We want to sell a mobile robot to research groups that run experiments in machine tending and lab logistics: a driving base with a cobot arm on top and a three-finger hand on the end. About 60 a year. These people program at joint level, so they need the raw current and position of every joint, and their own workshop has to be able to take a joint apart and put it back. It's an upper-middle price product. Cost matters, but a robot that sits broken in a lab costs us more.

It has to carry 12 kg at the tool flange, hand included, and reach at least 1.1 m from the arm's upright axis. The flange is ISO 9409-1-50-4-M6, because they own tools for it, and they want to swap tools without unscrewing anything. The hand should hold odd shapes up to 2 kg, and small parts of 200 g between its fingertips. I'd like parts set down within half a millimetre once a camera has found the fixture. On top we need room for bins and part holders, and a place to park a tool. The base may be 700 by 900 mm at most, over everything that sticks out, and the whole thing under 250 kg for their lifts. Walking pace, say 1 m/s, over 4 mm sills. Four hours on a charge, 48 V, no mains aboard, and one person swaps the batteries without tools. Indoors, some dust, the odd splash.

People walk all round it. It must see them on every side, stop to IEC 60204-1, not let the arm fall when power fails, and not drop the part when someone hits stop. We have the usual machine shop, sheet metal, welding and printing, and suppliers for castings, forgings, extrusions, mouldings, gears, springs, circuit boards and coatings.

**Design reasoning**

The hard case is 12 kg held straight out from a narrow base, so I start there. I choose 636 mm from shoulder to elbow, 558 to the first wrist axis and 106 to the flange axis, 1,300 mm in all. With the flange tilted outward its face lies 1.35 m out, and the load alone makes 118 N × 1.35 m = 159 N m at the shoulder. The links and joints add about 110, so J2 holds some 270 N m. J3 holds about 125 and J4 about 22.

**Keeping it upright**

My mass budget is 190 kg. A tally of the pieces comes nearer to 205, so I check stability with 205 plus 10.5 kg of load. Two driven wheels in the middle and four castors turn on the spot with only two motors. Mecanum wheels would also move sideways, but they need four motors and their rollers grip badly on an oily floor.

Six wheels on a rigid chassis would leave the drive wheels hanging at the first sill. Each drive wheel therefore sits in a carrier that slides on two 12 mm rods under two springs, so that each wheel bears about 340 N. Those springs also take weight off the castors. The castor swivels stand 212 mm from the middle, so with the arm out sideways the base resists only (2,119 − 680) N × 0.212 m = 305 N m, against 270. That is too close. A spring-closed clamp on a third rod locks each carrier when the robot parks. All 216 kg then count: 450 N m, or 395 with the castors trailing inward. The lower figure leaves 125 N m for braking the arm; J2's permitted deceleration must be worked out. The rule that follows is to drive with the arm drawn in and to stretch it only when parked. A lab's own program can break that rule and tip the robot onto someone, so the safety controller lets the clamps open and the wheels turn only with the arm folded, and stops an arm that leaves the fold before both clamps are shut. The arm controller tells it over two channels that the arm is folded, and a switch in each clamp that the clamp is shut. This lock must be tested before release.

With a friction of 0.57 the two wheels push 388 N. Lifting two 75 mm castors over a 4 mm sill takes about 360 N at an even load. The rear pair carries more, because the arm stands there, so the robot may need a little run-up. If the rear load asks for over 388 N, stiffer wheel springs or larger castors are needed. At 900°/s a 150 mm wheel does 1.18 m/s. Accelerating at 0.5 m/s² takes about 4 N m per wheel, and the gear motors give 23.

The tyres also react the arm's twist. They hold 2 × 340 × 0.57 × 0.225 = 87 N m, so J1 may start and stop the stretched arm at no more than 2 rad/s².

**Where the arm stands**

In the middle, J1 would leave 284 mm of deck in front of its foot. At 149 mm behind the middle it leaves 433. With the room beside the foot, that takes a fixture plate with bins, two pockets, a tool stand and a third scanner. The arm bolts through the deck into a 20 mm aluminium plate on two steel tubes, 30 × 50 × 2. The worst case is the arm stretched to the rear: the rear tube then carries about 1.2 kN, which makes some 120 N m at its bolt holes, or 40 MPa. Stiffness decides here. The rest of the cabinet frame is lighter steel tube, welded to a 5 mm floor.

**Joints that a lab can open**

A complete bought arm would be quicker, but few may be opened by their owner, and the lab would depend on the maker for each joint's raw data. I build the joints from bought strain wave reducers and frameless motors, with my own drive board in each. Planetary gear motors would be cheaper, but 10 arcminutes of backlash at J2 is 3.8 mm at the wrist.

Three sizes cover six joints:

- J1 and J2: 120 to 1, rated 137 N m, peak 353. Holding 270 takes 2.25 N m from a 2.4 N m motor.
- J3: 100 to 1, rated 67, peak 157. Holding 125 takes all of its motor's 1.25 N m.
- J4 to J6: 100 to 1, rated 24, peak 54. Holding 22 takes 0.22 of 0.42 N m.

So at full stretch J2 and J3 work above their gears' rating and below the repeated peak. A reducer rated for 270 N m would be about a quarter larger in every direction. The flange is already 143 mm in a 149 mm barrel, and every kilogram up there costs stability. Even for lifts of a second or two the overload stays open: gear life must be worked out and tested, and larger reducers fitted if it is too short.

When power fails, a spring drops a pin between the six teeth of a steel star on the motor shaft. The shaft may turn up to 60° first, which is 0.5° at J2 and 11 mm at the wrist. The star is clamped by wave washers and should slip at about 480, 220 and 43 N m, above the load and below the gears' momentary limits.

A wire tube runs through each reducer and turns with its output. Four loose strands carry 48 V, tool supply and bus from board to board, and no cable hangs outside until the tool. Travel is limited in software only; there is no hard stop to save the strands. Each joint still needs one, or a limit that the safety functions watch.

**Links, covers and how they are made**

At 60 robots a year die casting can't pay for its tools. The foot, six joint housings, upper tube and elbow are sand-cast in A356, cored, and machined where they join. Milled from solid, the housings would be mostly chips. Stress is low: the upper tube at 113 mm with a 4.5 mm wall sees under 5 MPa, so stiffness and what pours well set the walls. The forearm is straight, so it is plain 84 mm tube. Caps, camera pod and palm shell are printed nylon. Covers are 1.5 mm steel, laser-cut, with corners rolled to 68 mm, and their edges are broken by 0.3 where hands meet them.

**Hand and tools**

An electric changer sits between flange and hand. Nine small actuators of 0.7 N m move three fingers of three joints each. Stretched, a finger is about 116 mm from root to tip centre, so a tip presses with 6 N. That suggests 0.3 kg pinched with a margin for movement, and I estimate 2.5 kg in a wrapped grip. The heavy loads belong to other tools on the changer.

**People, power and stops**

Two 275° safety scanners hang at opposite corners in the 59 mm slot between base and cabinet. Turned outward, they have the four posts of the slot in their blind sectors. Safety edges run round the base. A scanner or an edge stops the motors with power on. The stop button brakes, closes the brakes and then drops two contactors. No stop cuts the tool supply, so the hand keeps its grip. Turning the key off does cut it, so the hand must be empty then. Someone will forget, and the part can fall on a foot. That is a miss: the finger actuators need self-locking gears before release, and the model doesn't have them. Whether those fit the same case and still give 0.7 N m has to be worked out.

Two packs of 48 V and 20 Ah give 1,920 Wh. They lie low in the base, and each 10.5 kg pack slides out level over the bumper. Its plugs lie behind the left door and its handle behind the right one, so both doors come off first, then the plugs, the thumb screws and one latch keeper, which thumb screws hold as well.

**Building and servicing**

The base is built in its tub and closed by the top plate. The welded cabinet goes on four posts, then side panels, equipment, arm plate, end covers and deck. Each joint is built on its reducer at the bench and tested there. The arm then grows outward from the foot, with radial screws under rubber bands. A joint comes apart with its screws and a puller, but the bonded bands must be renewed each time.

**Check against the brief**

- 12 kg at the flange: not shown at full stretch, even with the load's centre at the flange: J2's motor has 6% in hand and J3's nothing. Their heat must be worked out, and J3 may need a larger motor; a longer tool must work closer in and point downward. Lifting there and gear life are to be tested.
- Reach: met, 1.3 m for 1.1 asked.
- Flange: met. Quick tool change: met for tools on the changer. Each of the lab's own tools needs a tool-side plate and an adapter to its four M4 screws, 40 × 22 mm apart, and the changer's load rating is still to be confirmed for 12 kg.
- Hand, 2 kg and 200 g: estimated at 2.5 kg and 0.3 kg; to be tested.
- Half a millimetre: to be tested.
- Deck room: met, with two bins and two pockets of 92 × 78 mm. Tool parking: met only for a tool whose stem fits the one rest's 36 mm bore and is shorter than 94 mm, the rest's height over the deck. A rest for the three-finger hand is missed: the model has none, so the arm can't put the hand down to fetch another tool. It must be in before release. Where it stands has to be worked out; that costs some room for bins, and whether the parked hand blocks the deck scanner's view must still be checked.
- Size: met, 600 × 776 mm over the bumpers, within 700 × 900.
- Mass: met, 190 to 205 kg, under 250.
- Speed: met, 1.18 m/s, above the 1 wanted. Sills of 4 mm: to be tested, the rear castors first.
- Four hours: to be tested; the average must stay below 480 W.
- 48 V, no mains, battery swap without tools: met.
- Dust and splashes: to be tested at the turning seams. The rear cover's fan and inlet slots are open and need a filter and a splash guard.
- Sight all round: met by layout. Contact with the arm: to be tested, since there are no torque sensors and only motor current shows a touch.
- Stops to IEC 60204-1: laid out for categories 1 and 2; to be tested. In a well 28 mm deep, like the key's, the stop button's head would lie 9 mm below the rim, too deep for a flat palm. Its guard is therefore 12 mm deep, and the head stands 7 mm above the rim and 5 mm behind the bumpers' line; to be tested under such a palm.
- Arm on power failure: held after about 11 mm from J2 and 7 from J3 if it stands still; stopping from speed and brake slip to be tested.
- Grip through a stop: met; with the key turned off: missed.
- Taking joints apart: met, at the price of new bands; the stator and rotor stay glued in, and a gauge for the encoder's zero must be supplied.
- Raw current and position: to be tested. Each arm joint has its own drive board and encoders, but the data pass a bought controller, whose maker must confirm that they stay raw. Whether the finger actuators report current must be asked too.
- Cost: not costed; the parts must be priced. Downtime: not shown; the twisting strands' life must be tested as well.

One more limit stays with the controller: J2's housing can meet the deck scanner at about ±150° of J1. The model lets J1 turn to ±270°, so that limit must be set and tested before release.

design.py (build123d, millimetres) builds the pieces and their assembly, and ends with product, the parts list, where each made piece names the folder of its shop programs. Its other words: bodies: what moves as one, the first standing still; joins: how the copies of a body hold; joints: a tree, each at 0 in the pose drawn; stops: copies that meet at the end of a range; couples: gears, screws, belts and cables; rolls: how it runs on the floor; springs: their two ends; cables: drawn only; order: each copy with the way it comes from, and how far; show: about six seconds of the product at work; along: threaded on before the wire is fixed; yearly: how many are made in a year; spec: the ratings, loads, sizes and flows of such a product; drives: what moves each axis; tools: tool points with their payload. Part 1 of 5:

FILE: design.py
"""Mobile manipulator: a two-wheel base, an equipment cabinet, a six-axis collaborative arm and a three-finger hand."""

from collections import defaultdict
from dataclasses import dataclass
from functools import cache
from math import atan2, cos, degrees, hypot, radians, sin, tan

from build123d import *


# ---------------------------------------------------------------- main sizes
WIDTH, LENGTH, CORNER = 570, 746, 68  # plan of skirt and cabinet
DECK = 640  # above the floor, with the ground clearance
J1_Y = 149  # the arm stands behind the middle
SHOULDER_Z, UPPER_ARM, FOREARM, WRIST_OFFSET, WRIST, TOOL = 165, 636, 558, 156, 106, 113
UPPER_OFFSET, FORE_OFFSET = 178, 54  # the tubes' axes beside J1
UPPER_LEAN, FORE_LEAN, TOOL_LEAN = 22.2, 40, 3

CLEAR = {2: 2.4, 2.5: 2.9, 3: 3.4, 4: 4.5, 5: 5.5, 6: 6.6, 8: 9, 10: 11}  # ISO 273 clearance holes
PITCH = {2: 0.4, 2.5: 0.45, 3: 0.5, 4: 0.7, 5: 0.8, 6: 1, 8: 1.25, 10: 1.5}
HEAD = {2: 3.8, 2.5: 4.5, 3: 5.5, 4: 7, 5: 8.5, 6: 10, 8: 13, 10: 16}  # ISO 4762
KEY = {2: 1.5, 2.5: 2, 3: 2.5, 4: 3, 5: 4, 6: 5, 8: 6, 10: 8}
SUNK = 2.24  # ISO 10642 head, in diameters
LEAD = 0.5  # lead-in chamfer
EDGE_BREAK = 0.3  # brushed onto the cut edges of covers and plates that a hand meets
FIT, SLIP = 0.04, 0.16  # play of a pilot, and of a spigot between two links; both are taken off the shaft
BOND, PRESS, FLOAT = 0.06, 0.02, 0.02  # play of a glued seat, grip of a pressed ring or pin, play of a bearing ring that slides
DOWEL = {3: 8, 4: 10, 5: 12, 6: 10}  # ISO 2338 dowels and diamond pins: diameter, length
DIAMOND_LAND = 0.25  # width of a diamond pin's two lands, in diameters
PIN_ROOM = 0.5  # behind each end of a pin that blind holes keep captive
KEY_OUT = 3  # how far a key pin stands out of a spigot, into the slot of the next link
RIVET_NUT = {3: (5, 3.2, 7), 4: (6, 4, 8.5), 5: (7, 5, 11)}  # blind rivet nuts as set: hole, and the thread from and to, below the face
CLINCH = {3: (4.2, 6.3, 1.5), 4: (5.4, 7.9, 2)}  # self-clinching nuts: hole, body, height
LOCK_NUT = {4: (7, 3.2, 5), 8: (13, 6.8, 9.2)}  # ISO 10511: flats, hexagon, height
PLUG_PITCH = 1  # of the M8 connectors and buttons
THUMB_LEN = 8  # of the knurled screws
CUT, ADD, KEEP = Mode.SUBTRACT, Mode.ADD, Mode.INTERSECT
UP = (Align.CENTER, Align.CENTER, Align.MIN)
FLIP = Rot(180, 0, 0)


# ---------------------------------------------------------------- features
def polar(r, angle):
    return r * cos(radians(angle)), r * sin(radians(angle))


def circle_of(pcd, count, z=0, start=0):
    """Places on a bolt circle, looking up."""
    return [Pos(*polar(pcd / 2, start + 360 * k / count), z) for k in range(count)]


def grid_of(x, y, z=0, at=(0, 0)):
    """Four places at +-x, +-y, looking up."""
    return [Pos(at[0] + i * x, at[1] + j * y, z) for j in (-1, 1) for i in (-1, 1)]


def spokes_of(d, count, z, start=0):
    """Places round a cylinder about Z, looking outward."""
    return [Rot(0, 0, start + 360 * k / count) * Pos(d / 2, 0, z) * Rot(0, 90, 0) for k in range(count)]


def facing(point, normal, x_dir=None):
    return Location(Plane(origin=point, x_dir=x_dir, z_dir=normal))


def under(places):
    return [p * FLIP for p in places]


def raised(places, by):
    return [p * Pos(0, 0, by) for p in places]


def turned(outline, mode=ADD, at=Location()):
    """Revolves an outline of (radius, z) about Z."""
    section = Face(Wire.make_polygon([(r, 0, z) for r, z in outline]))
    add(at * Solid.revolve(section, 360, Axis.Z), mode=mode)


def disc(d, z0, z1, mode=ADD, at=(Location(),)):
    with Locations(*raised(at, min(z0, z1))):
        Cylinder(d / 2, abs(z1 - z0), align=UP, mode=mode)


def ring(outer, inner, z0, z1, mode=ADD, at=Location()):
    turned([(inner / 2, z0), (outer / 2, z0), (outer / 2, z1), (inner / 2, z1)], mode, at)


def block(x0, x1, y0, y1, z0, z1, r=0, mode=ADD):
    """A box between limits, its upright edges rounded by r."""
    with BuildSketch(Plane.XY.offset(min(z0, z1)), mode=Mode.PRIVATE) as plan:
        with Locations(((x0 + x1) / 2, (y0 + y1) / 2)):
            RectangleRounded(abs(x1 - x0), abs(y1 - y0), r) if r else Rectangle(abs(x1 - x0), abs(y1 - y0))
    extrude(plan.sketch, amount=abs(z1 - z0), mode=mode)


def holes(places, d, depth):
    """Plain or tapped holes, down from each place."""
    disc(d, -depth, 0, CUT, places)


def sunk_holes(places, m, depth):
    """Clearance holes with a countersink for ISO 10642."""
    top, r = SUNK * m / 2, CLEAR[m] / 2
    with BuildPart(mode=Mode.PRIVATE) as cutter:
        turned([(0, 0.3), (top + 0.3, 0.3), (r, r - top), (r, -depth), (0, -depth)])
    with Locations(*places):
        add(cutter.part, mode=CUT)


def rivet_holes(places, m, depth):
    """Holes for blind rivet nuts, sunk so that their small heads lie flush."""
    r = RIVET_NUT[m][0] / 2
    for place in places:
        turned([(0, 0.3), (r + 0.8, 0.3), (r, -0.5), (r, -depth), (0, -depth)], CUT, place)


def key_place(d, z):
    """On a spigot about Z, looking outward."""
    return spokes_of(d, 1, z)[0]


def key_slot_depth(pin, depth):
    return depth + pin / 2 + 0.5


def key_slot(at, r, pin, depth):
    """Open at the mouth of a socket, which lies on z = 0 and looks up."""
    with Locations(at * Pos(r, 0, -key_slot_depth(pin, depth))):
        Box(16, pin + FLOAT, depth + pin, align=UP, mode=CUT)


def folded(plane, points, thickness, radius, start, end):
    """Bent sheet: points follow its middle in the plane, radius is the inner one, and it runs from start to end along the normal."""
    with BuildLine(mode=Mode.PRIVATE) as middle:
        FilletPolyline(*points, radius=radius + thickness / 2)
    path = middle.wire()
    edge = Edge.make_line(*(path @ 0 + (path % 0).cross(Vector(0, 0, s * thickness / 2)) for s in (-1, 1)))
    strip = Sketch() + Shell.sweep(edge, path).faces()
    extrude(plane.offset(start) * strip.face(), amount=end - start, dir=plane.z_dir)


def break_edges(sheet, thickness, size):
    """Chamfers the cut edges on both sides of a sheet, all but those of round holes; with no size it stays the blank, as cut."""
    sides = [face for face in sheet.faces() if 2 * face.area > thickness * sum(edge.length for edge in face.edges())]
    rims = [edge for face in sides for edge in face.edges() if not edge.is_closed]
    if size:
        chamfer([edge for edge in rims if rims.count(edge) == 1], size)


def thread(place, d, depth, male=False, pitch=None):
    ends = [[round(v, 3) for v in (place * Pos(0, 0, z)).position] for z in (0, -depth)]
    return {"male": male, "d": d, "pitch": pitch or PITCH[d], "from": ends[0], "to": ends[1]}


def threads(places, d, depth):
    return [thread(p, d, depth) for p in places]


# ---------------------------------------------------------------- standard fasteners
def make_screw(norm, m, length):
    """ISO 4762 cap, ISO 7380 button or ISO 10642 countersunk screw."""
    top = {"ISO4762": m, "ISO7380": 0.55 * m, "ISO10642": 0}[norm]
    head = {"ISO4762": [(m / 2, 0), (HEAD[m] / 2, 0), (HEAD[m] / 2, 0.9 * m), (HEAD[m] / 2 - 0.1 * m, m)],
            "ISO7380": [(m / 2, 0), (0.95 * m, 0), (0.95 * m, 0.08 * m), (0.75 * m, 0.34 * m), (0.42 * m, top)],
            "ISO10642": [(m / 2, m / 2 - SUNK * m / 2), (SUNK * m / 2, 0)]}[norm]
    with BuildPart() as screw:
        turned([(0, -length), (0.4 * m, -length), (m / 2, 0.1 * m - length), *head, (0, top)])
        with BuildSketch(Plane.XY.offset(top)):
            RegularPolygon((KEY[m] if norm == "ISO4762" else 0.62 * m) / 2, 6, major_radius=False)
        extrude(amount=-0.38 * m, mode=CUT)
    return screw.part


def make_set_screw(m, length):
    """ISO 4026."""
    with BuildPart() as screw:
        turned([(0, -length), (0.38 * m, -length), (m / 2, 0.12 * m - length), (m / 2, 0), (0, 0)])
        with BuildSketch():
            RegularPolygon(m / 4, 6, major_radius=False)
        extrude(amount=-0.78 * m, mode=CUT)
    return screw.part


def make_thumb_screw(m):
    """DIN 464, drawn without its knurl"""
    top = 2 * m + 1.5
    with BuildPart() as screw:
        turned([(0, -THUMB_LEN), (0.4 * m, -THUMB_LEN), (m / 2, 0.1 * m - THUMB_LEN), (m / 2, 0), (m, 0), (m, 1.5 * m), (2 * m, 1.5 * m), (2 * m, top - 0.4), (2 * m - 0.4, top), (0, top)])
    return screw.part


def make_nut(m, flats, height):
    with BuildPart() as nut:
        with BuildSketch():
            RegularPolygon(flats / 2, 6, major_radius=False)
            Circle(m / 2, mode=CUT)
        extrude(amount=height)
    return nut.part


def make_lock_nut(m):
    flats, hexagon, height = LOCK_NUT[m]
    with BuildPart() as nut:
        add(make_nut(m, flats, hexagon))
        turned([(m / 2, hexagon), (0.47 * flats, hexagon), (0.4 * flats, height), (m / 2, height)])
    return nut.part


def make_rivet_nut(m):
    """Its neck folds to a collar behind the wall; drawn without the fold"""
    hole, start, end = RIVET_NUT[m]
    r, neck = hole / 2 + 0.01, m / 2 + 0.35
    with BuildPart() as nut:
        turned([(neck, 0), (r + 0.5, 0), (r, -0.5), (r, -end), (m / 2, -end), (m / 2, -start), (neck, -start)])
    return nut.part


def make_clinch_nut(m):
    hole, body, height = CLINCH[m]
    with BuildPart() as nut:
        ring(body, m, 0, height)
        ring(hole, m, -0.9, 0)
    return nut.part


def make_pin(d, length):
    with BuildPart() as pin:
        disc(d, 0, length)
        chamfer(pin.edges().filter_by(GeomType.CIRCLE), d / 10)
    return pin.part


def make_diamond_pin(d, length):
    """The round half is pressed in. The other half bears on two lands along Y, and leaves the distance to a pilot or a round pin free along X"""
    land, r, shank = DIAMOND_LAND * d / 2, (d - FIT) / 2, (d + PRESS) / 2
    with BuildPart() as pin:
        turned([(0, length / 2), (r, length / 2), (r, length - LEAD), (r - LEAD, length), (0, length)])
        with BuildSketch():
            Polygon((land, r), (-land, r), (-0.7 * r, 0), (-land, -r), (land, -r), (0.7 * r, 0), align=None)
        extrude(amount=length, mode=KEEP)
        turned([(0, 0), (0.4 * d, 0), (shank, d / 10), (shank, length / 2), (0, length / 2)])
    return pin.part


def make_ring(outer, inner, width):
    """Bands, washers, magnet rings, bushes and springs."""
    with BuildPart() as part:
        ring(outer, inner, 0, width)
    return part.part


STANDOFF_M = 3  # both threads, major diameter
STANDOFF_PITCH = 0.5  # thread pitch
STANDOFF_L = 12  # length of the hexagon, the height that it gives
STANDOFF_STUD = 6  # stud length
STANDOFF_AF = 5.5  # width across flats
STANDOFF_DEPTH = 6  # female thread depth


def make_standoff():
    up, down = (Align.CENTER, Align.CENTER, Align.MIN), (Align.CENTER, Align.CENTER, Align.MAX)
    with BuildPart() as standoff:
        Cylinder(0.59 * STANDOFF_AF, STANDOFF_L, align=up)
        chamfer(standoff.edges().filter_by(GeomType.CIRCLE), 0.08 * STANDOFF_AF)  # turned ends, which cut the hexagon's corners
        with BuildSketch():
            RegularPolygon(STANDOFF_AF / 2, 6, major_radius=False, rotation=30)
        extrude(amount=STANDOFF_L, mode=Mode.INTERSECT)
        with Locations((0, 0, STANDOFF_L)):
            Cylinder(STANDOFF_M / 2, STANDOFF_DEPTH, align=down, mode=Mode.SUBTRACT)  # female thread, at its major diameter
        Cylinder(STANDOFF_M / 2 - 0.65 * STANDOFF_PITCH, 1.5 * STANDOFF_PITCH, align=down)  # undercut
        with Locations((0, 0, -1.5 * STANDOFF_PITCH)):
            Cylinder(STANDOFF_M / 2, STANDOFF_STUD - 1.5 * STANDOFF_PITCH, align=down)  # stud
        chamfer(standoff.edges().group_by(Axis.Z)[0], 0.6 * STANDOFF_PITCH)
    return standoff.part


# ================================================================ arm joints, in three sizes
@dataclass(frozen=True)
class Size:
    """One size of joint. Outward of the reducer z runs from the housing's nose; behind it, back from the reducer's rear face."""
    name: str
    od: float  # housing
    wall: float
    gear: int  # strain wave reducer: frame size, ratio, rated and peak N m, degrees a second, grams of case, output and input
    ratio: int
    rated: int
    peak: int
    speed: int
    gear_grams: tuple
    flange: float  # its flange: diameter, thickness, bolt circle, screw, count, screw length
    flange_t: float
    pcd: float
    m: int
    bolts: int
    bolt: int
    body: float  # its body behind the seat, and the seat below the output face
    depth: float
    skirt: float
    out: float  # its output: diameter, bolt circle, count
    out_pcd: float
    out_bolts: int
    bore: float  # its hollow input shaft
    stub: float
    stator: float  # frameless motor: diameter, stack, end winding, air gap diameter, rotor bore, N m
    stack: float
    winding: float
    gap: float
    rotor: float
    torque: float
    wound: tuple  # its winding: amperes and rpm at that torque
    motor_grams: tuple  # stator and rotor
    bearing: tuple  # rear bearing: bore, outside
    clip: tuple  # DIN 471: shaft, thickness, groove
    wave: tuple  # wave washer: outside, bore, sheet, working height, the bearing that it is sold for, newtons, how many are nested
    case: float  # motor case: diameter, circle, size and length of its tie screws
    tie_pcd: float
    tie_m: int
    tie: int
    channel: float  # for the motor's leads, in the case's wall
    set_screw: tuple  # in the rotor shaft: size, length
    tube: tuple  # wire tube: outside, bore, and the bore and outside of its bearing
    board: tuple  # drive board: diameter, screw circle, middle hole
    cap: tuple  # cap: height, top diameter, screw, its length, its seat above the seam
    rim: float  # wall under the cap
    lip: tuple  # socket of the next link: depth, bore, screw, count, its length
    band: tuple  # rubber band: width, thickness

    seat = property(lambda s: s.skirt + s.depth)  # the reducer's rear face behind the nose
    stack_from = property(lambda s: 2 + s.winding)
    stack_to = property(lambda s: s.stack_from + s.stack)
    star_z = property(lambda s: s.stack_to + s.winding + 1)
    lead_z = property(lambda s: s.star_z - 3)
    washer_z = property(lambda s: s.star_z - s.wave[3] - (s.wave[6] - 1) * s.wave[2])
    clip_z = property(lambda s: s.star_z + STAR_T)
    case_len = property(lambda s: s.clip_z + CLIP_ROOM)
    plate_z = property(lambda s: s.case_len + BEARING_W)
    tube_end = property(lambda s: s.plate_z + 2 * RING_W + 2)
    pin_r = property(lambda s: s.stator / 2 - 3.5)
    ring_d = property(lambda s: s.bearing[0] + 7)
    pilot = property(lambda s: s.stator - 3)
    web = property(lambda s: s.m + 1.5)  # of the output flange
    socket_screw_z = property(lambda s: SEAM_GAP + s.lip[0] / 2)
    channel_r = property(lambda s: (s.stator + s.case) / 4)
    collar = property(lambda s: s.stub + 12)  # of the wire tube
    middle = property(lambda s: s.collar + 1)  # the hole round that collar


# With 12 kg at full reach J2, J3 and J4 hold 270, 125 and 22 N m. That is 2.25, 1.25 and 0.22 N m at motors of 2.4, 1.25 and 0.42, without the help of the gears' friction.
# Lifting there through gears of 65 % takes 26 and 22 A for a second or two. The reducers are rated at 2000 rpm; they bear 353, 157 and 54 N m in every cycle, and 686, 284 and 110 once in a while.
# The brake's star slips between the wave washers and the circlip at 2.6, 1.4 and 0.28 N m, with a friction of 0.15: 480, 220 and 43 N m at the joint, 1.8 times the load.
# The brakes only hold. The motors stop the arm first; if the supply fails, they feed their own boards and brake down to 600 rpm, where the large star meets its pin with 0.03 J.
CLIP_ROOM, PIN_CLEAR, LEAD_WINDOW = 4.4, 0.6, 8  # from the star to the rear bearing, and to the lifted pin; the hole for the motor's leads
SEAM_GAP, STAR_T, BEARING_W, RING_W, STUB_LEN, STRIP_W, OUT_PILOT = 1, 2, 7, 3, 10, 3, 2
COLLAR_T, TUBE_BEARING_W, RING_HUB, STUB_FLAT, BAND_EXTRA, END_FLOAT = 2.5, 4, 1, 0.5, 0.7, 0.3
STAR_TEETH, STAR_TOOTH, PIN_D, PIN_STROKE, SOLENOID_D, SOLENOID_LEN = 6, 4, 3, 2.6, 11, 11
PIN_AT, READER_AT, LEADS_AT = 90, 270, 150  # round the rear plate
READER_W, READER_DEPTH, READER_H, READER_SCREWS = 14, 8, 8, 9
BOARD_T = 1.6
DRIVE_SOCKETS = ({"tube": (-39, 0), "branch": (17, 0), "motor": polar(36, LEADS_AT), "brake": polar(39, 47), "encoder": (0, -39), "wrist": (-30, -16)},  # all on top of the large and the small drive board
                 {"tube": (-21, 0), "branch": (15, 0), "motor": polar(24, LEADS_AT), "brake": polar(26, 43), "encoder": (0, -26)})
BUSH_LIP = 1.2  # of the bush in a drive board's middle hole
LARGE = Size("Large", 149, 4.5, 32, 120, 137, 353, 120, (2700, 900, 230), 143, 11, 132, 5, 12, 20, 115, 32.5, 25, 97, 72, 12, 30, 38,
             85, 23, 5.5, 63, 51, 2.4, (18, 2700), (465, 190), (40, 52), (42, 1.75, 39.5), (51.6, 43.5, 0.6, 2.4, 6205, 100, 4), 108, 97, 4, 60, 6.6, (3, 8), (27, 22, 25, 32), (94, 80, 20), (29, 138, 3, 16, 9), 8.5, (12, 139, 4, 12, 12), (9, 1.5))
MEDIUM = Size("Medium", 120, 4, 25, 100, 67, 157, 180, (1350, 420, 150), 111, 9, 102, 4, 12, 16, 90, 27.5, 21, 76, 57, 12, 22, 30,
              70, 18, 5, 51, 40, 1.25, (14, 4100), (275, 112), (30, 42), (32, 1.5, 30.3), (39.6, 33.2, 0.5, 1.9, 6203, 70, 4), 88, 80, 3, 50, 6, (3, 6), (19, 14, 17, 23), (94, 80, 20), (24, 110, 3, 16, 8), 8.5, (12, 109, 4, 8, 12), (9, 1.5))
SMALL = Size("Small", 88, 4, 17, 100, 24, 54, 180, (430, 160, 47), 81, 7, 74, 3, 8, 12, 64, 19, 16, 54, 40, 8, 14, 19,
             50, 14, 4, 35, 26, 0.42, (4.4, 3800), (114, 49), (20, 32), (22, 1.2, 21), (27.6, 23, 0.3, 1.4, 6001, 40, 2), 63, 57, 3, 45, 4.5, (2.5, 5), (12, 8, 10, 15), (66, 54, 12), (17, 81, 2.5, 12, 4), 7, (9, 79, 3, 8, 8), (6, 1.2))


def flange_places(s, z=0):
    return circle_of(s.pcd, s.bolts, z, 180 / s.bolts)


def output_places(s, z=0):
    return circle_of(s.out_pcd, s.out_bolts, z)


def flange_dowel(s, z=0):
    return circle_of(s.pcd, 1, z)


def output_dowel(s, z=0):
    return [Rot(0, 0, 180 / s.out_bolts) * Pos(s.out_pcd / 2, 0, z)]


def collar_places(s, z=0):
    return circle_of(s.collar - 4.8, 3, z)


def set_screw_places(s, d):
    return spokes_of(d, 4, (2 + s.stack_from) / 2)[:2]


def channel_place(s, z):
    return circle_of(2 * s.channel_r, 1, z, LEADS_AT)


def tie_places(s, z=0):
    return circle_of(s.tie_pcd, 3, z, 60)


def board_places(s, z=0):
    return circle_of(s.board[1], 3, z)


def reader_places(s, z=0):
    return [Rot(0, 0, READER_AT) * Pos(s.ring_d / 2 + 0.3 + READER_DEPTH - 2.5, y * READER_SCREWS / 2, z) for y in (-1, 1)]


def behind(s):
    """From the nose to the reducer's rear face, looking back."""
    return Pos(0, 0, -s.seat) * FLIP


def reducer_ties(s):
    return [behind(s) * p for p in tie_places(s)]


def make_reducer_case(s):
    with BuildPart() as case:
        r, inner = s.body / 2 - FIT / 2, s.stub / 2 + 0.4
        turned([(inner, -s.seat - 1.5), (s.pilot / 2 - FIT / 2, -s.seat - 1.5), (s.pilot / 2 - FIT / 2, -s.seat), (r - LEAD, -s.seat), (r, LEAD - s.seat), (r, -s.skirt),
                (s.flange / 2, -s.skirt), (s.flange / 2, s.flange_t - s.skirt), (r, s.flange_t - s.skirt), (r, -3), (s.out / 2 + 0.4, -3), (s.out / 2 + 0.4, 2 - s.skirt), (inner, 2 - s.skirt)])
        holes(flange_places(s, s.flange_t - s.skirt), CLEAR[s.m], s.flange_t)
        holes(flange_dowel(s, s.flange_t - s.skirt), s.m, s.flange_t)
        holes(reducer_ties(s), s.tie_m, 12)
    return case.part


def make_reducer_output(s):
    with BuildPart() as output:
        r = s.out / 2 - FIT / 2
        turned([(s.stub / 2 + 0.4, 2.3 - s.skirt), (r, 2.3 - s.skirt), (r, -LEAD), (r - LEAD, 0), (s.stub / 2 + 0.4, 0)])
        holes(output_places(s), s.m, 2.2 * s.m + 1)
        holes(output_dowel(s), s.m, DOWEL[s.m] / 2 + 1)
        holes(collar_places(s), 2, 5)
    return output.part


def make_reducer_input(s):
    with BuildPart() as shaft:
        r, end = (s.stub - FIT) / 2, -s.seat - 2 - STUB_LEN
        turned([(s.bore / 2, -3), (r, -3), (r, end + LEAD), (r - LEAD, end), (s.bore / 2, end)])
        with Locations(*[behind(s) * p for p in set_screw_places(s, s.stub - 2 * STUB_FLAT)]):  # flats for the rotor shaft's set screws
            with Locations((2 - STUB_LEN / 2, 0, 0)):
                Box(STUB_LEN + 1, s.stub / 2, 1, align=UP, mode=CUT)
    return shaft.part


def make_stator(s):
    with BuildPart() as stator:
        ring(s.stator - BOND, s.gap, s.stack_from, s.stack_to)
        ring(s.stator - 4.4, s.gap + 1, 2, s.stack_to + s.winding)
    return stator.part


def make_rotor_shaft(s):
    (seat, thick, groove), bore, end, nest = s.clip, s.bore / 2, s.plate_z + RING_HUB + RING_W, (s.tube[3] + FLOAT) / 2
    rotor, journal = (s.rotor - BOND) / 2, s.bearing[0] / 2 + 0.005  # k5
    with BuildPart() as shaft:
        turned([(s.stub / 2 + LEAD, 2), (s.rotor / 2 + 2, 2), (s.rotor / 2 + 2, s.stack_from), (rotor, s.stack_from), (rotor, s.washer_z - LEAD), (rotor - LEAD, s.washer_z),
                (seat / 2, s.washer_z), (seat / 2, s.clip_z), (groove / 2, s.clip_z), (groove / 2, s.clip_z + thick + 0.1), (seat / 2, s.clip_z + thick + 0.1), (seat / 2, s.case_len),
                (journal, s.case_len), (journal, end - LEAD), (journal - LEAD, end), (nest + 0.3, end), (nest, end - 0.3), (nest, s.plate_z - 0.5), (bore, s.plate_z - 0.5),
                (bore, 2 + STUB_LEN), (s.stub / 2, 2 + STUB_LEN), (s.stub / 2, 2 + LEAD)])
        holes(set_screw_places(s, s.rotor + 4), s.set_screw[0], (s.rotor - s.stub) / 2 + 3)
    return shaft.part


def make_motor_case(s):
    with BuildPart() as case:
        r = s.case / 2
        turned([(s.pilot / 2 + LEAD, 0), (r - LEAD, 0), (r, LEAD), (r, s.case_len - LEAD), (r - LEAD, s.case_len), (s.stator / 2 + LEAD, s.case_len), (s.stator / 2, s.case_len - LEAD),
                (s.stator / 2, s.stack_from), (s.pilot / 2, s.stack_from), (s.pilot / 2, LEAD)])
        holes(tie_places(s, s.case_len), CLEAR[s.tie_m], s.case_len)
        holes(spokes_of(s.case, 1, s.lead_z, LEADS_AT), LEAD_WINDOW, r - s.stator / 2 + 2)
        holes(channel_place(s, s.case_len), s.channel, s.case_len - s.lead_z)  # the leads leave at the back, so that the housing slides over the case
    return case.part


def make_rear_plate(s):
    """The reducer's input locates the rotor; the rear bearing stops on the shaft's shoulder and floats in this bore, clear of its lip."""
    front, seat, spigot, lip = s.case_len - 1.5, (s.bearing[1] + FLOAT) / 2, (s.stator - FIT) / 2, s.case_len - END_FLOAT
    with BuildPart() as plate:
        turned([(seat - 1.5, front), (spigot - 0.3, front), (spigot, front + 0.3), (spigot, s.case_len), (s.case / 2, s.case_len), (s.case / 2, s.plate_z - LEAD), (s.case / 2 - LEAD, s.plate_z),
                (seat + 0.3, s.plate_z), (seat, s.plate_z - 0.3), (seat, lip), (seat - 1.5, lip)])
        holes(channel_place(s, s.plate_z), s.channel, 9)
        holes(tie_places(s, s.plate_z), CLEAR[s.tie_m], 9)
        holes(board_places(s, s.plate_z), 3, 9)
        holes(reader_places(s, s.plate_z), 2, 9)
        holes(circle_of(2 * s.pin_r, 1, s.plate_z, PIN_AT), 6, 9)
    return plate.part


def make_brake_star(s):
    """Its hub is only a little larger than the wave washers, which keeps it light."""
    tip, hub = s.stator / 2 - 0.8, s.wave[0] / 2 + 1.2
    with BuildPart() as star:
        with BuildSketch():
            Circle(hub)
            with PolarLocations(0, STAR_TEETH // 2):
                RectangleRounded(2 * tip - 0.4, STAR_TOOTH, 1.5)
            fillet([v for v in vertices() if hypot(v.X, v.Y) < hub + 0.1], 1.5)
            Circle(s.clip[0] / 2 + 0.15, mode=CUT)
        extrude(amount=STAR_T)
    return star.part


def make_wave_washer(s):
    outer, inner, sheet, high = s.wave[:4]
    rims = [Edge.make_spline([(*polar(d / 2, a), (high - sheet) / 2 * (1 + cos(radians(3 * a)))) for a in range(0, 360, 10)], periodic=True) for d in (inner, outer)]
    with BuildPart() as washer:
        extrude(Face.make_surface_from_curves(*rims), amount=sheet, dir=(0, 0, 1))
    return washer.part


def make_circlip(s):
    seat, thick, groove = s.clip
    with BuildPart() as clip:
        ring(seat + 6, groove, 0, thick)
        block(0, seat, -1.5, 1.5, 0, thick, mode=CUT)
    return clip.part


def make_bearing_ring(s, outer):
    bore, od = s.bearing
    return make_ring(od, bore + 4.4, BEARING_W) if outer else make_ring(bore + 3.8, bore, BEARING_W)


def make_tube_bearing_ring(s, outer):
    bore, od = s.tube[2:]
    return make_ring(od, bore + 2.8, TUBE_BEARING_W) if outer else make_ring(bore + 2.2, bore, TUBE_BEARING_W)


def make_encoder_ring(s, bore):
    """Its steel hub is ground to P6; it is warmed and pushed on against a bearing, and comes off with a puller."""
    r = (bore - PRESS) / 2
    with BuildPart() as magnet:
        turned([(r, 0), (bore / 2 + 1, 0), (bore / 2 + 1, RING_HUB), (s.ring_d / 2, RING_HUB), (s.ring_d / 2, RING_HUB + RING_W), (r, RING_HUB + RING_W)])
    return magnet.part


def make_solenoid():
    """Tubular solenoid on an M6 nose, drawn switched on."""
    with BuildPart() as case:
        disc(SOLENOID_D, 0, SOLENOID_LEN)
        disc(6, -BEARING_W - 1, 0)
        disc(PIN_D + 0.1, -BEARING_W - 1, 3, CUT)
        disc(5.1, 3, 6 + PIN_STROKE, CUT)
    return case.part


def make_brake_pin():
    tip = PIN_CLEAR - CLIP_ROOM - BEARING_W
    with BuildPart() as pin:
        turned([(0, tip), (PIN_D / 2 - 0.3, tip), (PIN_D / 2, tip + 0.3), (PIN_D / 2, 3 + PIN_STROKE), (2.5, 3 + PIN_STROKE), (2.5, 6 + PIN_STROKE), (0, 6 + PIN_STROKE)])
    return pin.part


def make_encoder_head():
    with BuildPart() as head:
        block(2.5 - READER_DEPTH, 2.5, -READER_W / 2, READER_W / 2, 0, READER_H, 1)
        holes([Pos(0, y * READER_SCREWS / 2, READER_H) for y in (-1, 1)], CLEAR[2], READER_H)
    return head.part


def make_wire_tube(s):
    """Screwed to the reducer's output and borne in the rotor shaft's far end, it carries the output's encoder ring and keeps the cables off the shaft."""
    r, bore, journal, pilot = s.tube[0] / 2, s.tube[1] / 2, (s.tube[2] + PRESS / 2) / 2, s.stub / 2 + 0.4 - FIT / 2
    shoulder, end = -s.seat - s.plate_z, -s.seat - s.tube_end
    with BuildPart() as tube:
        turned([(bore + LEAD, COLLAR_T), (s.collar / 2, COLLAR_T), (s.collar / 2, 0), (pilot, 0), (pilot, 0.3 - OUT_PILOT), (pilot - 0.3, -OUT_PILOT), (r, -OUT_PILOT), (r, shoulder), (journal, shoulder),
                (journal, end + 0.3), (journal - 0.3, end), (bore + 0.3, end), (bore, end + 0.3), (bore, COLLAR_T - LEAD)])
        holes(collar_places(s, COLLAR_T), CLEAR[2], COLLAR_T)
    return tube.part


def output_seat(s):
    """The outline that centres on a reducer's output and clears the wire tube's collar, from the rim inward."""
    return [(s.out / 2 + 3, SEAM_GAP), (s.out / 2 + 3, -OUT_PILOT), (s.out / 2 + LEAD, -OUT_PILOT), (s.out / 2, LEAD - OUT_PILOT), (s.out / 2, 0), (s.middle / 2, 0), (s.middle / 2, s.web)]


def flange_key(s):
    return key_place(s.lip[1] - SLIP, s.socket_screw_z)


def make_output_flange(s):
    depth, bore, m, count, length = s.lip
    r, top, hollow = (bore - SLIP) / 2, SEAM_GAP + depth, bore / 2 - length - 1.5
    with BuildPart() as flange:
        turned([*output_seat(s), (hollow, s.web), (hollow, top), (r - 0.8, top), (r, top - 0.8), (r, SEAM_GAP)])
        holes(output_places(s, s.web), CLEAR[s.m], s.web)
        holes(spokes_of(2 * r, count, s.socket_screw_z, 180 / count), m, length - 1)
        holes(output_dowel(s, s.web), s.m, s.web)
        holes([flange_key(s)], m, DOWEL[m] - KEY_OUT)
    return flange.part


def make_drive_board(s):
    with BuildPart() as board:
        ring(s.board[0], s.board[2], 0, BOARD_T)
        holes(board_places(s, BOARD_T), 3.2, BOARD_T)
    return board.part


def make_board_bush(s):
    """Keeps the twisting cores off the board's edge."""
    r = s.board[2] / 2
    with BuildPart() as bush:
        turned([(r - 0.7, -1), (r + 0.4, -0.6), (r + 0.4, 0), (r, 0), (r, BOARD_T), (r + BUSH_LIP, BOARD_T), (r + BUSH_LIP, BOARD_T + 1), (r - 0.3, BOARD_T + 1), (r - 1, BOARD_T), (r - 1, 0)])
    return bush.part


# ---------------------------------------------------------------- cast links
CAP_SLANT, STOCK, PRINT = 10, 2, 30  # the caps' seams; machining stock; how far a core stands out
SPIGOT, TUBE_SCREW_Z, TUBE_BAND, TUBE_BAND_T = 14, 6.5, 12, 1.2
TUBE_KEY = 4  # the pin that clocks a tube
CREASE, CREASE_TOP = 0.4, 22  # the slanted steps round the large barrels: their height, and how far the upper one lies from the cap
BOARD_RING, BOARD_RING_PCD, BOARD_RING_T = (75.5, 61), 70, 2  # J4's drive board stands on the forearm head's spigot, where its plugs have room


@dataclass(frozen=True)
class TubeEnd:
    od: float
    bore: float
    screws: int


@dataclass(frozen=True)
class Housing:
    """A T-shaped joint housing: the joint's axis is Z, with the nose at +Z, and the branch leaves along X."""
    size: Size
    nose: float
    top: float  # to the top of the cap
    reach: float  # to the socket's mouth, or the tube's end
    port: object  # a joint's Size (socket) or a TubeEnd (spigot)
    waist: float  # the branch's diameter, carried on to the axis
    blend: float
    crease: tuple = ()  # where its plane crosses the axis, and its slant

    seam = property(lambda h: h.top - h.size.cap[0])
    socket = property(lambda h: isinstance(h.port, Size))
    end = property(lambda h: h.reach if h.socket else h.reach + SPIGOT)


UPPER_LOW, UPPER_HIGH, FORE_END = TubeEnd(147, 138, 12), TubeEnd(113, 104, 8), TubeEnd(84, 77, 8)
SHOULDER = Housing(LARGE, 82, 93, 103, LARGE, 138, 14, (3, 37))
UPPER_ROOT = Housing(LARGE, 74, 89, 91, UPPER_LOW, 136, 15, (2, 31))
UPPER_HEAD = Housing(MEDIUM, 63, 84, 73, UPPER_HIGH, 110, 12, (9, 36))
FORE_HEAD = Housing(SMALL, 46, 58, 55, FORE_END, 80, 10)
WRIST_LINK = Housing(SMALL, 50, 78, 55, SMALL, 80, 8)
ALONG_X = Rot(0, 90, 0)


def branch(h):
    """The socket's mouth or the tube's end, looking out."""
    return Pos(h.reach, 0, 0) * ALONG_X


def socket_screws(s):
    """Round a socket whose mouth lies on z = 0 and looks up."""
    return spokes_of(s.od - 2 * s.band[1], s.lip[3], -s.lip[0] / 2, 180 / s.lip[3])


def tube_screws(end, d=None):
    """Round a tube whose end lies on z = 0 and which runs up."""
    return spokes_of(d or end.od, end.screws, TUBE_SCREW_Z, 180 / end.screws)


def tube_key(end):
    return key_place(end.bore - SLIP, TUBE_SCREW_Z)


def board_ring_screws(z):
    return circle_of(BOARD_RING_PCD, 3, z, 60)


def cut_socket(s, at):
    depth, bore, m = s.lip[:3]
    ring(s.od + 16, s.od - 2 * s.band[1], -depth, 10, CUT, at)
    turned([(0, 10), (bore / 2 + LEAD, 10), (bore / 2 + LEAD, 0), (bore / 2, -LEAD), (bore / 2, -depth), (0, -depth)], CUT, at)
    sunk_holes([at * p for p in socket_screws(s)], m, 5)
    key_slot(at, bore / 2, m, depth / 2)


def cut_spigot(end, at):
    r = (end.bore - SLIP) / 2
    turned([(r, 0), (end.od / 2 + 10, 0), (end.od / 2 + 10, SPIGOT + 10), (r - LEAD, SPIGOT + 10), (r - LEAD, SPIGOT), (r, SPIGOT - LEAD)], CUT, at)
    holes([at * p for p in tube_screws(end, end.bore)], 4, 9)
    holes([at * tube_key(end)], TUBE_KEY, 9)


def cap_places(s, lift=0):
    """The cap's screws, on its slanted seam; +Z leads out of the housing."""
    spots = [polar(s.od / 2 - s.rim + s.cap[2] - 0.2, 45 + 90 * k) for k in range(4)]
    return [Pos(x, y, x * tan(radians(CAP_SLANT)) + lift) for x, y in spots]


def cap_frame(h):
    return Pos(0, 0, -h.seam) * FLIP


def housing_limits(h, stock=0):
    """The outline of the three machined end faces, in the XZ plane."""
    back, end, slope = -h.size.od / 2 - 10, h.end + stock, tan(radians(CAP_SLANT))
    return [(back, h.nose + stock), (end, h.nose + stock), (end, -h.seam - stock - end * slope), (back, -h.seam - stock - back * slope)]


def barrel_swell(h):
    """The barrel is a little fuller between its two creases."""
    r, (height, slant) = h.size.od / 2 + CREASE, h.crease
    rise, lean, top = r * tan(radians(slant)), r * tan(radians(CAP_SLANT)), CREASE_TOP - h.seam
    with BuildPart() as swell:
        Cylinder(r, 4 * r)
        with BuildSketch(Plane.XZ):
            Polygon((-1.01 * r, height + 1.01 * rise), (-1.01 * r, top + 1.01 * lean), (0.9 * r, top - 0.9 * lean), (0.9 * r, height - 0.9 * rise), align=None)
        extrude(amount=2 * r, both=True, mode=KEEP)
    return swell.part


@cache
def housing_skin(h):
    """Barrel and branch with the blend between them, longer than the casting at all three ends."""
    neck = h.reach - h.port.lip[0] if h.socket else h.reach
    rise, far = (h.port.od - h.waist) / 2 / neck, h.end + 25
    with BuildPart() as skin:
        Cylinder(h.size.od / 2, 2 * h.size.od, rotation=(0, 0, 180))
        turned([(0, 0), (h.waist / 2, 0), (h.waist / 2 + rise * far, far), (0, far)], at=ALONG_X)
        fillet([e for e in skin.edges() if e.geom_type not in (GeomType.LINE, GeomType.CIRCLE)], h.blend)
        if h.crease:
            add(barrel_swell(h))
    return skin.part


@cache
def housing_room(h):
    """The sand core, with its three prints."""
    s, r = h.size, h.size.od / 2
    seat, rim = h.nose - s.skirt, -h.seam + r * tan(radians(CAP_SLANT)) + 4
    shelf = seat - 2.4 * s.m - 1
    mouth = h.port.lip[1] / 2 - STOCK - 1 if h.socket else h.port.bore / 2 - 6
    root, step = h.waist / 2 - s.wall, (h.reach - h.port.lip[0] if h.socket else h.reach) - 3
    with BuildPart() as passage:
        turned([(0, 0), (root, 0), (h.port.od / 2 - s.wall - 1.2, step - 9), (mouth, step), (mouth, h.end + PRINT), (0, h.end + PRINT)], at=ALONG_X)
        disc(s.od - 1, shelf, h.nose, CUT)  # the wall stays whole round the reducer's seat
    with BuildPart() as room:
        turned([(0, h.nose + PRINT), (s.flange / 2 - STOCK, h.nose + PRINT), (s.flange / 2 - STOCK, seat + STOCK + 1), (s.body / 2 - STOCK, seat + STOCK), (s.body / 2 - STOCK, shelf),
                (r - s.wall - 3, shelf - 1), (r - s.wall, shelf - 4), (r - s.wall, rim + 6), (r - s.rim, rim), (r - s.rim, -h.top - PRINT), (0, -h.top - PRINT)])
        add(passage.part)
    return room.part


def make_housing(h):
    s, seat = h.size, h.nose - h.size.skirt
    with BuildPart() as housing:
        add(housing_skin(h))
        with BuildSketch(Plane.XZ):
            Polygon(*housing_limits(h), align=None)
        extrude(amount=s.od, both=True, mode=KEEP)
        add(housing_room(h), mode=CUT)
        skirt, bore = s.flange / 2 + 0.3, s.body / 2
        turned([(0, h.nose + 1), (skirt, h.nose + 1), (skirt, seat), (bore + LEAD, seat), (bore, seat - LEAD), (bore, seat - 2.4 * s.m - 3), (0, seat - 2.4 * s.m - 3)], CUT)
        holes(flange_places(s, seat), s.m, 2.4 * s.m + 6)
        holes(flange_dowel(s, seat), s.m, DOWEL[s.m] / 2 + 1.5)
        holes([cap_frame(h) * p for p in cap_places(s, 1)], s.cap[2], 12)
        (cut_socket if h.socket else cut_spigot)(h.port, branch(h))
        if h is FORE_HEAD:
            holes([branch(h) * p for p in board_ring_screws(SPIGOT)], 2.5, 8)
    return housing.part


def make_board_carrier():
    with BuildPart() as carrier:
        with BuildSketch():
            Circle(BOARD_RING[0] / 2)
            Circle(BOARD_RING[1] / 2, mode=CUT)
            with Locations(Rot(0, 0, 180)), PolarLocations(SMALL.board[1] / 2 + 2, 3):
                RectangleRounded(12, 8, 2)
            fillet([v for v in vertices() if abs(hypot(v.X, v.Y) - BOARD_RING[1] / 2) < 0.01], 1)
        extrude(amount=BOARD_RING_T)
        holes([Rot(0, 0, 180) * p for p in board_places(SMALL, BOARD_RING_T)], 3, BOARD_RING_T)
        holes(board_ring_screws(BOARD_RING_T), CLEAR[2.5], BOARD_RING_T)
    return carrier.part


def make_band(seat, thickness, width):
    """Cut from rubber tube and bonded on its seat, where it seals the screws; it is peeled off and renewed to part the arm."""
    return make_ring(seat + 2 * thickness, seat + 0.1, width)


CAP_WALL = 2.5


def cap_body(s, inset):
    seam = Plane.XY.rotated((0, -CAP_SLANT, 0))
    with BuildPart() as body:
        with BuildSketch(seam.offset(-0.1 * inset)):
            Ellipse((s.od / 2 - inset) / cos(radians(CAP_SLANT)), s.od / 2 - inset)
        with BuildSketch(Plane.XY.offset(s.cap[0] - 1.5 - 0.4 * inset)):
            Circle(s.cap[1] / 2 - inset)
        if not inset:
            with BuildSketch(Plane.XY.offset(s.cap[0])):
                Circle(s.cap[1] / 2 - 1.5)
        loft(ruled=True)
    return body.part


def make_cap(s):
    height, _, m, _, seat = s.cap
    notch = HEAD[m] + 1.5
    outward = lambda lift: [place * Rot(0, 0, 45 + 90 * k) * Pos(5, 0) for k, place in enumerate(cap_places(s, lift))]
    with BuildPart() as room:
        add(cap_body(s, CAP_WALL))
        for place in outward(-5):
            with BuildSketch(Plane(place)):
                SlotCenterToCenter(10, notch + 3.5)
            extrude(amount=2 * height + 5, mode=CUT)
    with BuildPart() as cap:
        add(cap_body(s, 0))
        add(room.part, mode=CUT)
        for place in outward(seat):
            with BuildSketch(Plane(place)):
                SlotCenterToCenter(10, notch)
            extrude(amount=2 * height, mode=CUT)
        holes(cap_places(s, seat), CLEAR[m], seat + 2)
    return cap.part


# the upper tube's outside: (distance from its lower end, diameter)
UPPER_LEN = UPPER_ARM - UPPER_ROOT.reach - UPPER_HEAD.reach
UPPER_ROWS = ((16, 145), (60, 136), (110, 127), (165, 119), (225, 114.5), (300, 113.2), (380, 113), (UPPER_LEN - 16, 113))
UPPER_WALL = 4.5


def upper_tube_body(inside=False, past=0):
    """The tapered tube's outer body, or its core."""
    less = UPPER_WALL * inside
    curve = [(d / 2 - less, z) for z, d in UPPER_ROWS[inside:len(UPPER_ROWS) - inside]]
    low, high = ((e.bore / 2 - STOCK - 1 if inside else e.od / 2) for e in (UPPER_LOW, UPPER_HIGH))
    start = [(low, -past), (low, 24)] if inside else [(low, -past - 0.01), (low, TUBE_BAND)]
    end = [(high, UPPER_LEN - 22), (high, UPPER_LEN + past)] if inside else [(high, UPPER_LEN + past)]
    with BuildPart() as body:
        with BuildSketch(Plane.XZ):
            with BuildLine():
                if inside:
                    curve.append((UPPER_HIGH.od / 2 - less, UPPER_LEN - 32))
                    Polyline((0, -past), *start, curve[0])
                else:
                    curve[0] = start[1]
                    Polyline((0, -past), (low, -past), curve[0])
                Spline(*curve)
                Polyline(curve[-1], *end, (0, UPPER_LEN + past), (0, -past))
            make_face()
        revolve(axis=Axis.Z)
    return body.part


def cut_tube_end(end, at):
    turned([(0, -1), (end.bore / 2 + LEAD, -1), (end.bore / 2 + LEAD, 0), (end.bore / 2, LEAD), (end.bore / 2, SPIGOT + 1), (0, SPIGOT + 1)], CUT, at)
    sunk_holes([at * p for p in tube_screws(end)], 4, 6)
    key_slot(at * FLIP, end.bore / 2, TUBE_KEY, TUBE_SCREW_Z)


def make_upper_tube():
    with BuildPart() as tube:
        add(upper_tube_body())
        add(upper_tube_body(True, PRINT), mode=CUT)
        cut_tube_end(UPPER_LOW, Location())
        cut_tube_end(UPPER_HIGH, Pos(0, 0, UPPER_LEN) * FLIP)
    return tube.part


ELBOW_REACH, FORE_WALL = 95, 4
ELBOW_MOUTH = UPPER_OFFSET - UPPER_HEAD.nose - SEAM_GAP - FORE_OFFSET
ELBOW_SPIGOT = Pos(ELBOW_REACH, 0, 0) * ALONG_X
FORE_LEN = FOREARM - ELBOW_REACH - FORE_HEAD.reach
# sections of the elbow, square to its middle plane: outer point (x, z), inner point (x, z), width
ELBOW_ROWS = (((-60, 66), (60, 66), 120), ((-60, 56), (60, 56), 120), ((-59, 42), (61, 49), 119), ((-52, 18), (63, 45.5), 114), ((-36, -6), (66, 43.5), 106), ((-10, -26), (70, 42.6), 97),
              ((22, -37), (75, 42.2), 90), ((54, -41), (82, 42), 86), ((84, -42), (92, 42), 84), ((104, -42), (104, 42), 84), ((116, -42), (116, 42), 84))
ELBOW_WALLS = (8.5, 8.5, 7, 5, 4.5, 4.5, 4.5, 5.5, 8, 9.5, 9.5)


def make_fore_tube():
    with BuildPart() as tube:
        ring(FORE_END.od, FORE_END.od - 2 * FORE_WALL, 0, FORE_LEN)
        cut_tube_end(FORE_END, Location())
        cut_tube_end(FORE_END, Pos(0, 0, FORE_LEN) * FLIP)
    return tube.part


@cache
def elbow_body(inside=False):
    sections, middles = [], []
    for k, ((outer, inner, width), wall) in enumerate(zip(ELBOW_ROWS, ELBOW_WALLS)):
        a, b = Vector(outer[0], 0, outer[1]), Vector(inner[0], 0, inner[1])
        plane = Plane((a + b) / 2, x_dir=b - a, z_dir=(b - a).cross(Vector(0, -1, 0))).offset(inside * {0: -PRINT, len(ELBOW_ROWS) - 1: PRINT}.get(k, 0) / 2)
        sections.append(Wire([Edge.make_ellipse((b - a).length / 2 - wall * inside + 0.001, width / 2 - wall * inside, plane)]))
        middles.append(plane.origin)
    return Solid.sweep_multi(sections, Edge.make_spline(middles, [(0, 0, -1), (1, 0, 0)]))


def make_elbow():
    with BuildPart() as elbow:
        add(elbow_body())
        add(elbow_body(True), mode=CUT)
        block(-100, ELBOW_REACH + SPIGOT, -100, 100, -100, ELBOW_MOUTH, mode=KEEP)
        cut_socket(MEDIUM, Pos(0, 0, ELBOW_MOUTH))
        cut_spigot(FORE_END, ELBOW_SPIGOT)
    return elbow.part


FOOT_H = SHOULDER_Z - SHOULDER.nose
FOOT_RIM, FOOT_RIM_T, FOOT_PCD, FOOT_EAR, FOOT_WEB, FOOT_BORE, FOOT_PAD = 174, 14, 180, 32, 10, 132, 88
FOOT_PORT, FOOT_PORT_Z, FOOT_BOSS, FOOT_BOSS_H, FOOT_DOWELS, FOOT_DRAFT = 22, 28, 40, 64, 156, 1.5
FOOT_PIN_LEN, FOOT_PIN_OUT = 24, 7  # the foot's two pins, and how far they stand over the deck
FOOT_EARTH_Z, ON_FOOT = 56, Pos(0, 0, FOOT_H) * FLIP  # the tapped hole in the boss; the face of J1's output


def foot_room(stock, past):
    """The foot's core, with stock on the pad for the screw heads."""
    lean, web, r = tan(radians(2 * FOOT_DRAFT)), FOOT_H - FOOT_WEB, FOOT_BORE / 2
    with BuildPart() as room:
        turned([(0, -past), (r - 3, -past), (r + STOCK * lean, -STOCK), (r - (web - 4) * lean, web - 4), (r - 8, web + 1), (FOOT_PAD / 2 + 1, web + 1), (FOOT_PAD / 2 - stock, web - stock), (0, web - stock)])
    return room.part


def foot_body(stock=0):
    """The foot as cast, with stock on its sole and its top."""
    lean, r = tan(radians(FOOT_DRAFT)), LARGE.od / 2
    with BuildPart() as boss:
        with BuildSketch(Plane.YZ):
            Polygon((-FOOT_BOSS / 2 - 2, 1), (FOOT_BOSS / 2 + 2, 1), (FOOT_BOSS / 2 - 1, FOOT_BOSS_H), (1 - FOOT_BOSS / 2, FOOT_BOSS_H), align=None)
            fillet(vertices().group_by(Axis.Y)[-1], FOOT_BOSS / 2 - 2)
        extrude(amount=FOOT_RIM / 2)
        turned([(0, 0), (FOOT_RIM / 2 - 1, 0), (FOOT_RIM / 2 - 4, FOOT_BOSS_H + 1), (0, FOOT_BOSS_H + 1)], KEEP)
    with BuildPart() as foot:
        with BuildSketch(Plane.XY.offset(-stock)):
            Circle(FOOT_RIM / 2 + stock * lean)
            with PolarLocations(0, 2, 45, 180):
                RectangleRounded(FOOT_PCD + 26 + 2 * stock * lean, FOOT_EAR + 2 * stock * lean, 8 + stock * lean)
        extrude(amount=FOOT_RIM_T + stock, taper=FOOT_DRAFT)
        top = FOOT_H + OUT_PILOT + stock
        turned([(0, 1), (r + 4, 1), (r + 4, FOOT_RIM_T), (r + 1.5, FOOT_RIM_T + 3), (r + 1.5 - (top - FOOT_RIM_T - 3) * lean, top), (0, top)])
        add(boss.part)
        add(foot_room(stock, PRINT), mode=CUT)
    return foot.part


def make_foot():
    s, top = LARGE, FOOT_H + OUT_PILOT
    with BuildPart() as foot:
        add(foot_body())
        ring(s.od + 10, s.out + 6, FOOT_H - SEAM_GAP, top, CUT)
        ring(s.od + 10, s.od - 2 * s.band[1], FOOT_H - SEAM_GAP - s.band[0], top, CUT)
        turned([(0, top), (s.out / 2 + LEAD, top), (s.out / 2, top - LEAD), (s.out / 2, FOOT_H), (0, FOOT_H)], CUT)
        disc(s.middle, 0, top, CUT)
        holes(under([ON_FOOT * p for p in output_dowel(s)]), s.m, DOWEL[s.m] / 2 + PIN_ROOM)
        holes(output_places(s, top), CLEAR[s.m], FOOT_WEB + 3)
        holes(circle_of(FOOT_PCD, 4, FOOT_RIM_T, 45), CLEAR[10], FOOT_RIM_T)
        holes(under(circle_of(FOOT_DOWELS, 2, 0, 90)), 6, FOOT_PIN_OUT + PIN_ROOM)
        holes(spokes_of(FOOT_RIM + 2, 1, FOOT_PORT_Z), FOOT_PORT, 28)
        holes(spokes_of(FOOT_RIM, 1, FOOT_EARTH_Z), 4, 14)
    return foot.part


def make_port_plug():
    with BuildPart() as plug:
        disc(FOOT_PORT + 0.4, -10, 0)
        chamfer(plug.edges().filter_by(GeomType.CIRCLE), 0.6)
    return plug.part


# ---------------------------------------------------------------- end module and camera; z = 0 is the tool face
END_D, END_BORE, END_FOOT, END_PCD = 86, 68, 12, 76
END_TOP = TOOL - WRIST_LINK.nose
ISO_D, ISO_PCD, ISO_BORE, ISO_BOSS, ISO_PIN_DEPTH = 63, 50, 31.5, 4, 6  # ISO 9409-1-50-4-M6
POD_X, POD_L, POD_W, POD_R, POD_LOW, POD_HIGH, POD_WALL = -86, 58, 66, 23, -48, 54, 3
POD_SCREWS_Z, POD_CABLE_Z, BUTTONS_Z, BUTTONS_AT, IO_AT = (23, 44), 34, 42, (20, 60), 270
CAMERA_SCREWS, END_DOWEL_AT, ON_END = 50, 30, Pos(0, 0, END_TOP) * FLIP


def hand_buttons():
    return [spokes_of(END_D, 1, BUTTONS_Z, angle)[0] for angle in BUTTONS_AT]

def end_dowel():
    return Rot(0, 0, END_DOWEL_AT) * Pos(END_PCD / 2, 0, END_FOOT)


def make_end_module():
    s, r = SMALL, END_D / 2
    seat = [(radius, END_TOP - z) for radius, z in output_seat(s)]
    band = s.od / 2 - s.band[1]
    with BuildPart() as module:
        turned([*seat, (END_BORE / 2, END_TOP - s.web), (END_BORE / 2, END_FOOT + LEAD), (END_BORE / 2 + LEAD, END_FOOT), (r - LEAD, END_FOOT), (r, END_FOOT + LEAD),
                (r, END_TOP - SEAM_GAP - s.band[0]), (band, END_TOP - SEAM_GAP - s.band[0]), (band, END_TOP - SEAM_GAP)])
        holes(output_places(s, END_TOP), CLEAR[s.m], s.web)
        holes(under(circle_of(END_PCD, 6, END_FOOT)), 3, 6.5)
        holes([end_dowel() * FLIP], 3, DOWEL[3] / 2 + PIN_ROOM)
        holes(under([ON_END * p for p in output_dowel(s)]), s.m, s.web)
        holes(pod_screws(-r), 4, 11)
        holes(spokes_of(END_D, 1, POD_CABLE_Z, 180), 7, 11)
        holes(spokes_of(END_D, 1, POD_CABLE_Z, IO_AT) + hand_buttons(), 8, 11)
    return module.part


def make_tool_flange():
    r, spigot = END_D / 2 - 1, (END_BORE - FIT) / 2
    with BuildPart() as flange:
        turned([(ISO_BORE / 2 + LEAD, 0), (ISO_D / 2 - LEAD, 0), (ISO_D / 2, LEAD), (ISO_D / 2, ISO_BOSS), (r - 1, ISO_BOSS), (r, ISO_BOSS + 1), (r, END_FOOT), (spigot, END_FOOT),
                (spigot, END_FOOT + 2), (spigot - LEAD, END_FOOT + 2.5), (0, END_FOOT + 2.5), (0, 6), (ISO_BORE / 2, 6), (ISO_BORE / 2, LEAD)])
        holes(under(circle_of(ISO_PCD, 4, 0, 45)), 6, 12)
        holes(under(circle_of(ISO_PCD, 1, 0, 270)), 6, ISO_PIN_DEPTH)
        sunk_holes(under(circle_of(END_PCD, 6, ISO_BOSS)), 3, END_FOOT - ISO_BOSS)
        holes([end_dowel()], 3, DOWEL[3] / 2 + PIN_ROOM)
    return flange.part


def pod_screws(x):
    return [facing((x, 0, z), (-1, 0, 0)) for z in POD_SCREWS_Z]


def make_camera_pod():
    x0, x1, saddle = POD_X - POD_L / 2, POD_X + POD_L / 2, -END_D / 2 - 6
    with BuildPart() as pod:
        block(x0, x1, -POD_W / 2, POD_W / 2, POD_LOW, POD_HIGH, POD_R)
        fillet(pod.edges().group_by(Axis.Z)[-1], 14)
        block(POD_X, -30, -24, 24, END_FOOT - 2, POD_HIGH - 2, 3)
        disc(END_D, 0, END_TOP, CUT)
        block(x0 + POD_WALL, x1 - POD_WALL, POD_WALL - POD_W / 2, POD_W / 2 - POD_WALL, POD_LOW + 10, POD_SCREWS_Z[1], POD_R - POD_WALL, CUT)
        block(POD_X - 16, saddle, -17, 17, END_FOOT + 3, POD_HIGH - 4, 3, CUT)
        block(POD_X - 18, POD_X + 18, -18, 18, POD_LOW, POD_LOW + 10, 6, CUT)
        for y in (-1, 1):  # the flutes in its flanks
            for x in (-5, 6):
                disc(5, POD_LOW, 4, CUT, [Pos(POD_X + x, y * (POD_W / 2 + 1.3))])
        holes(pod_screws(saddle), CLEAR[4], 8)
        holes(pod_screws(x0 - 1), 8, 14)  # for the driver
        holes([facing((saddle, 0, POD_CABLE_Z), (-1, 0, 0))], 7, 8)
        holes(under([Pos(POD_X, y * CAMERA_SCREWS / 2, POD_LOW) for y in (-1, 1)]), 2.3, 10)
    return pod.part


def make_camera():
    with BuildPart() as camera:
        block(-23, 23, -29, 29, -2, 0, 19)
        block(-17, 17, -17, 17, 0, 50, 6)
        ring(36, 24, -2, -1, CUT)  # ring light
        disc(16, -2, 3, CUT)  # lens
        holes([Pos(0, y * CAMERA_SCREWS / 2, 0) for y in (-1, 1)], 3.2, 2)
    return camera.part


def make_tapping_screw():
    with BuildPart() as screw:
        turned([(0, -9.5), (1.45, -8), (1.45, 0), (2.8, 0), (2.8, 1.2), (1.6, 2.2), (0, 2.2)])
    return screw.part


def make_hand_button():
    with BuildPart() as button:
        disc(8, -9, 0)
        disc(10, 0, 2.5)
        chamfer(button.edges().group_by(Axis.Z)[-1], 0.8)
    return button.part


def make_angle_plug():
    """M8 angled plug with its panel socket; the lead leaves along -Y."""
    with BuildPart() as plug:
        disc(8, -7, 0)
        disc(11, 0, 8)
        disc(10, 8, 24)
        turned([(0, 0), (5, 0), (5, 8), (3, 20), (0, 20)], at=facing((0, 0, 18.5), (0, -1, 0)))
    return plug.part


def make_straight_plug(length):
    with BuildPart() as plug:
        turned([(0, -4), (4, -4), (4, 0), (5.5, 0), (5.5, 0.3 * length), (4.8, 0.3 * length), (4.8, 0.7 * length), (3, length), (0, length)])
    return plug.part


FOOT_AT = Pos(0, J1_Y, DECK)
UPPER_WAY = Vector(-sin(radians(UPPER_LEAN)), 0, cos(radians(UPPER_LEAN)))
FORE_WAY = Vector(-sin(radians(FORE_LEAN)), 0, -cos(radians(FORE_LEAN)))
J2_POINT = Vector(0, J1_Y, DECK + SHOULDER_Z)
J3_POINT = J2_POINT + UPPER_WAY * UPPER_ARM
J4_POINT = J3_POINT + FORE_WAY * FOREARM
SHOULDER_AT = facing(J2_POINT, (0, 0, -1), (0, 1, 0))
UPPER_ROOT_AT = facing(J2_POINT + (0, UPPER_OFFSET, 0), (0, -1, 0), UPPER_WAY)
UPPER_HEAD_AT = facing(J3_POINT + (0, UPPER_OFFSET, 0), (0, -1, 0), -UPPER_WAY)
ELBOW_AT = facing(J3_POINT + (0, FORE_OFFSET, 0), (0, 1, 0), FORE_WAY)
FORE_HEAD_AT = facing(J4_POINT + (0, FORE_OFFSET, 0), (0, 1, 0), -FORE_WAY)
WRIST_AT = Pos(J4_POINT + (0, WRIST_OFFSET, 0)) * Rot(0, -TOOL_LEAN, 0)
WRIST_1_AT = WRIST_AT * facing((0, 0, 0), (-1, 0, 0), (0, -1, 0))
WRIST_2_AT = WRIST_AT * facing((-WRIST, 0, 0), (0, 0, -1), (1, 0, 0))
TOOL_AT = WRIST_AT * Pos(-WRIST, 0, -TOOL)


# ================================================================ tool changer and hand; z = 0 is the tool face
HAND_OFFSET, ADAPTER_T, ADAPTER_H, ADAPTER_D, ADAPTER_BORE, CHANGER_SCREWS = 12, 8, 46, 52, 14, (9, 15)
ADAPTER_PIN = DOWEL[6] - ISO_PIN_DEPTH + PIN_ROOM  # how far the tool flange's pin reaches into the adapter
CHANGER_D, MASTER_T, TOOL_PLATE_T, CHANGER_BOX, CHANGER_DOWELS = 72, 24, 22, (-16, 36, -46, -22), (18, -7)
MASTER_Z, TOOL_PLATE_Z = -ADAPTER_H - MASTER_T, -ADAPTER_H - MASTER_T - TOOL_PLATE_T
PALM_L, PALM_W, PALM_R, PALM_TOP_T, PALM_H, PALM_FLOOR_T, PALM_WALL = 66, 58, 5, 6, 80, 3, 2
PALM_Z = TOOL_PLATE_Z - PALM_TOP_T - PALM_H  # top of its floor
PALM_PILLARS, PALM_PILLAR_D, PALM_SCREWS = ((-25, -21), (25, -21), (0, 21)), 7, (20, 11)
PALM_PLUG, PALM_SLOT_H = (6, PALM_Z + 58), 26
SERVO_BACK, SERVO_FRONT, SERVO_W, SERVO_H, HORN, HORN_D, HORN_SCREWS, SERVO_SCREWS = 9.5, 24.5, 20, 22, 1.5, 15, 4.2, (19, 6)
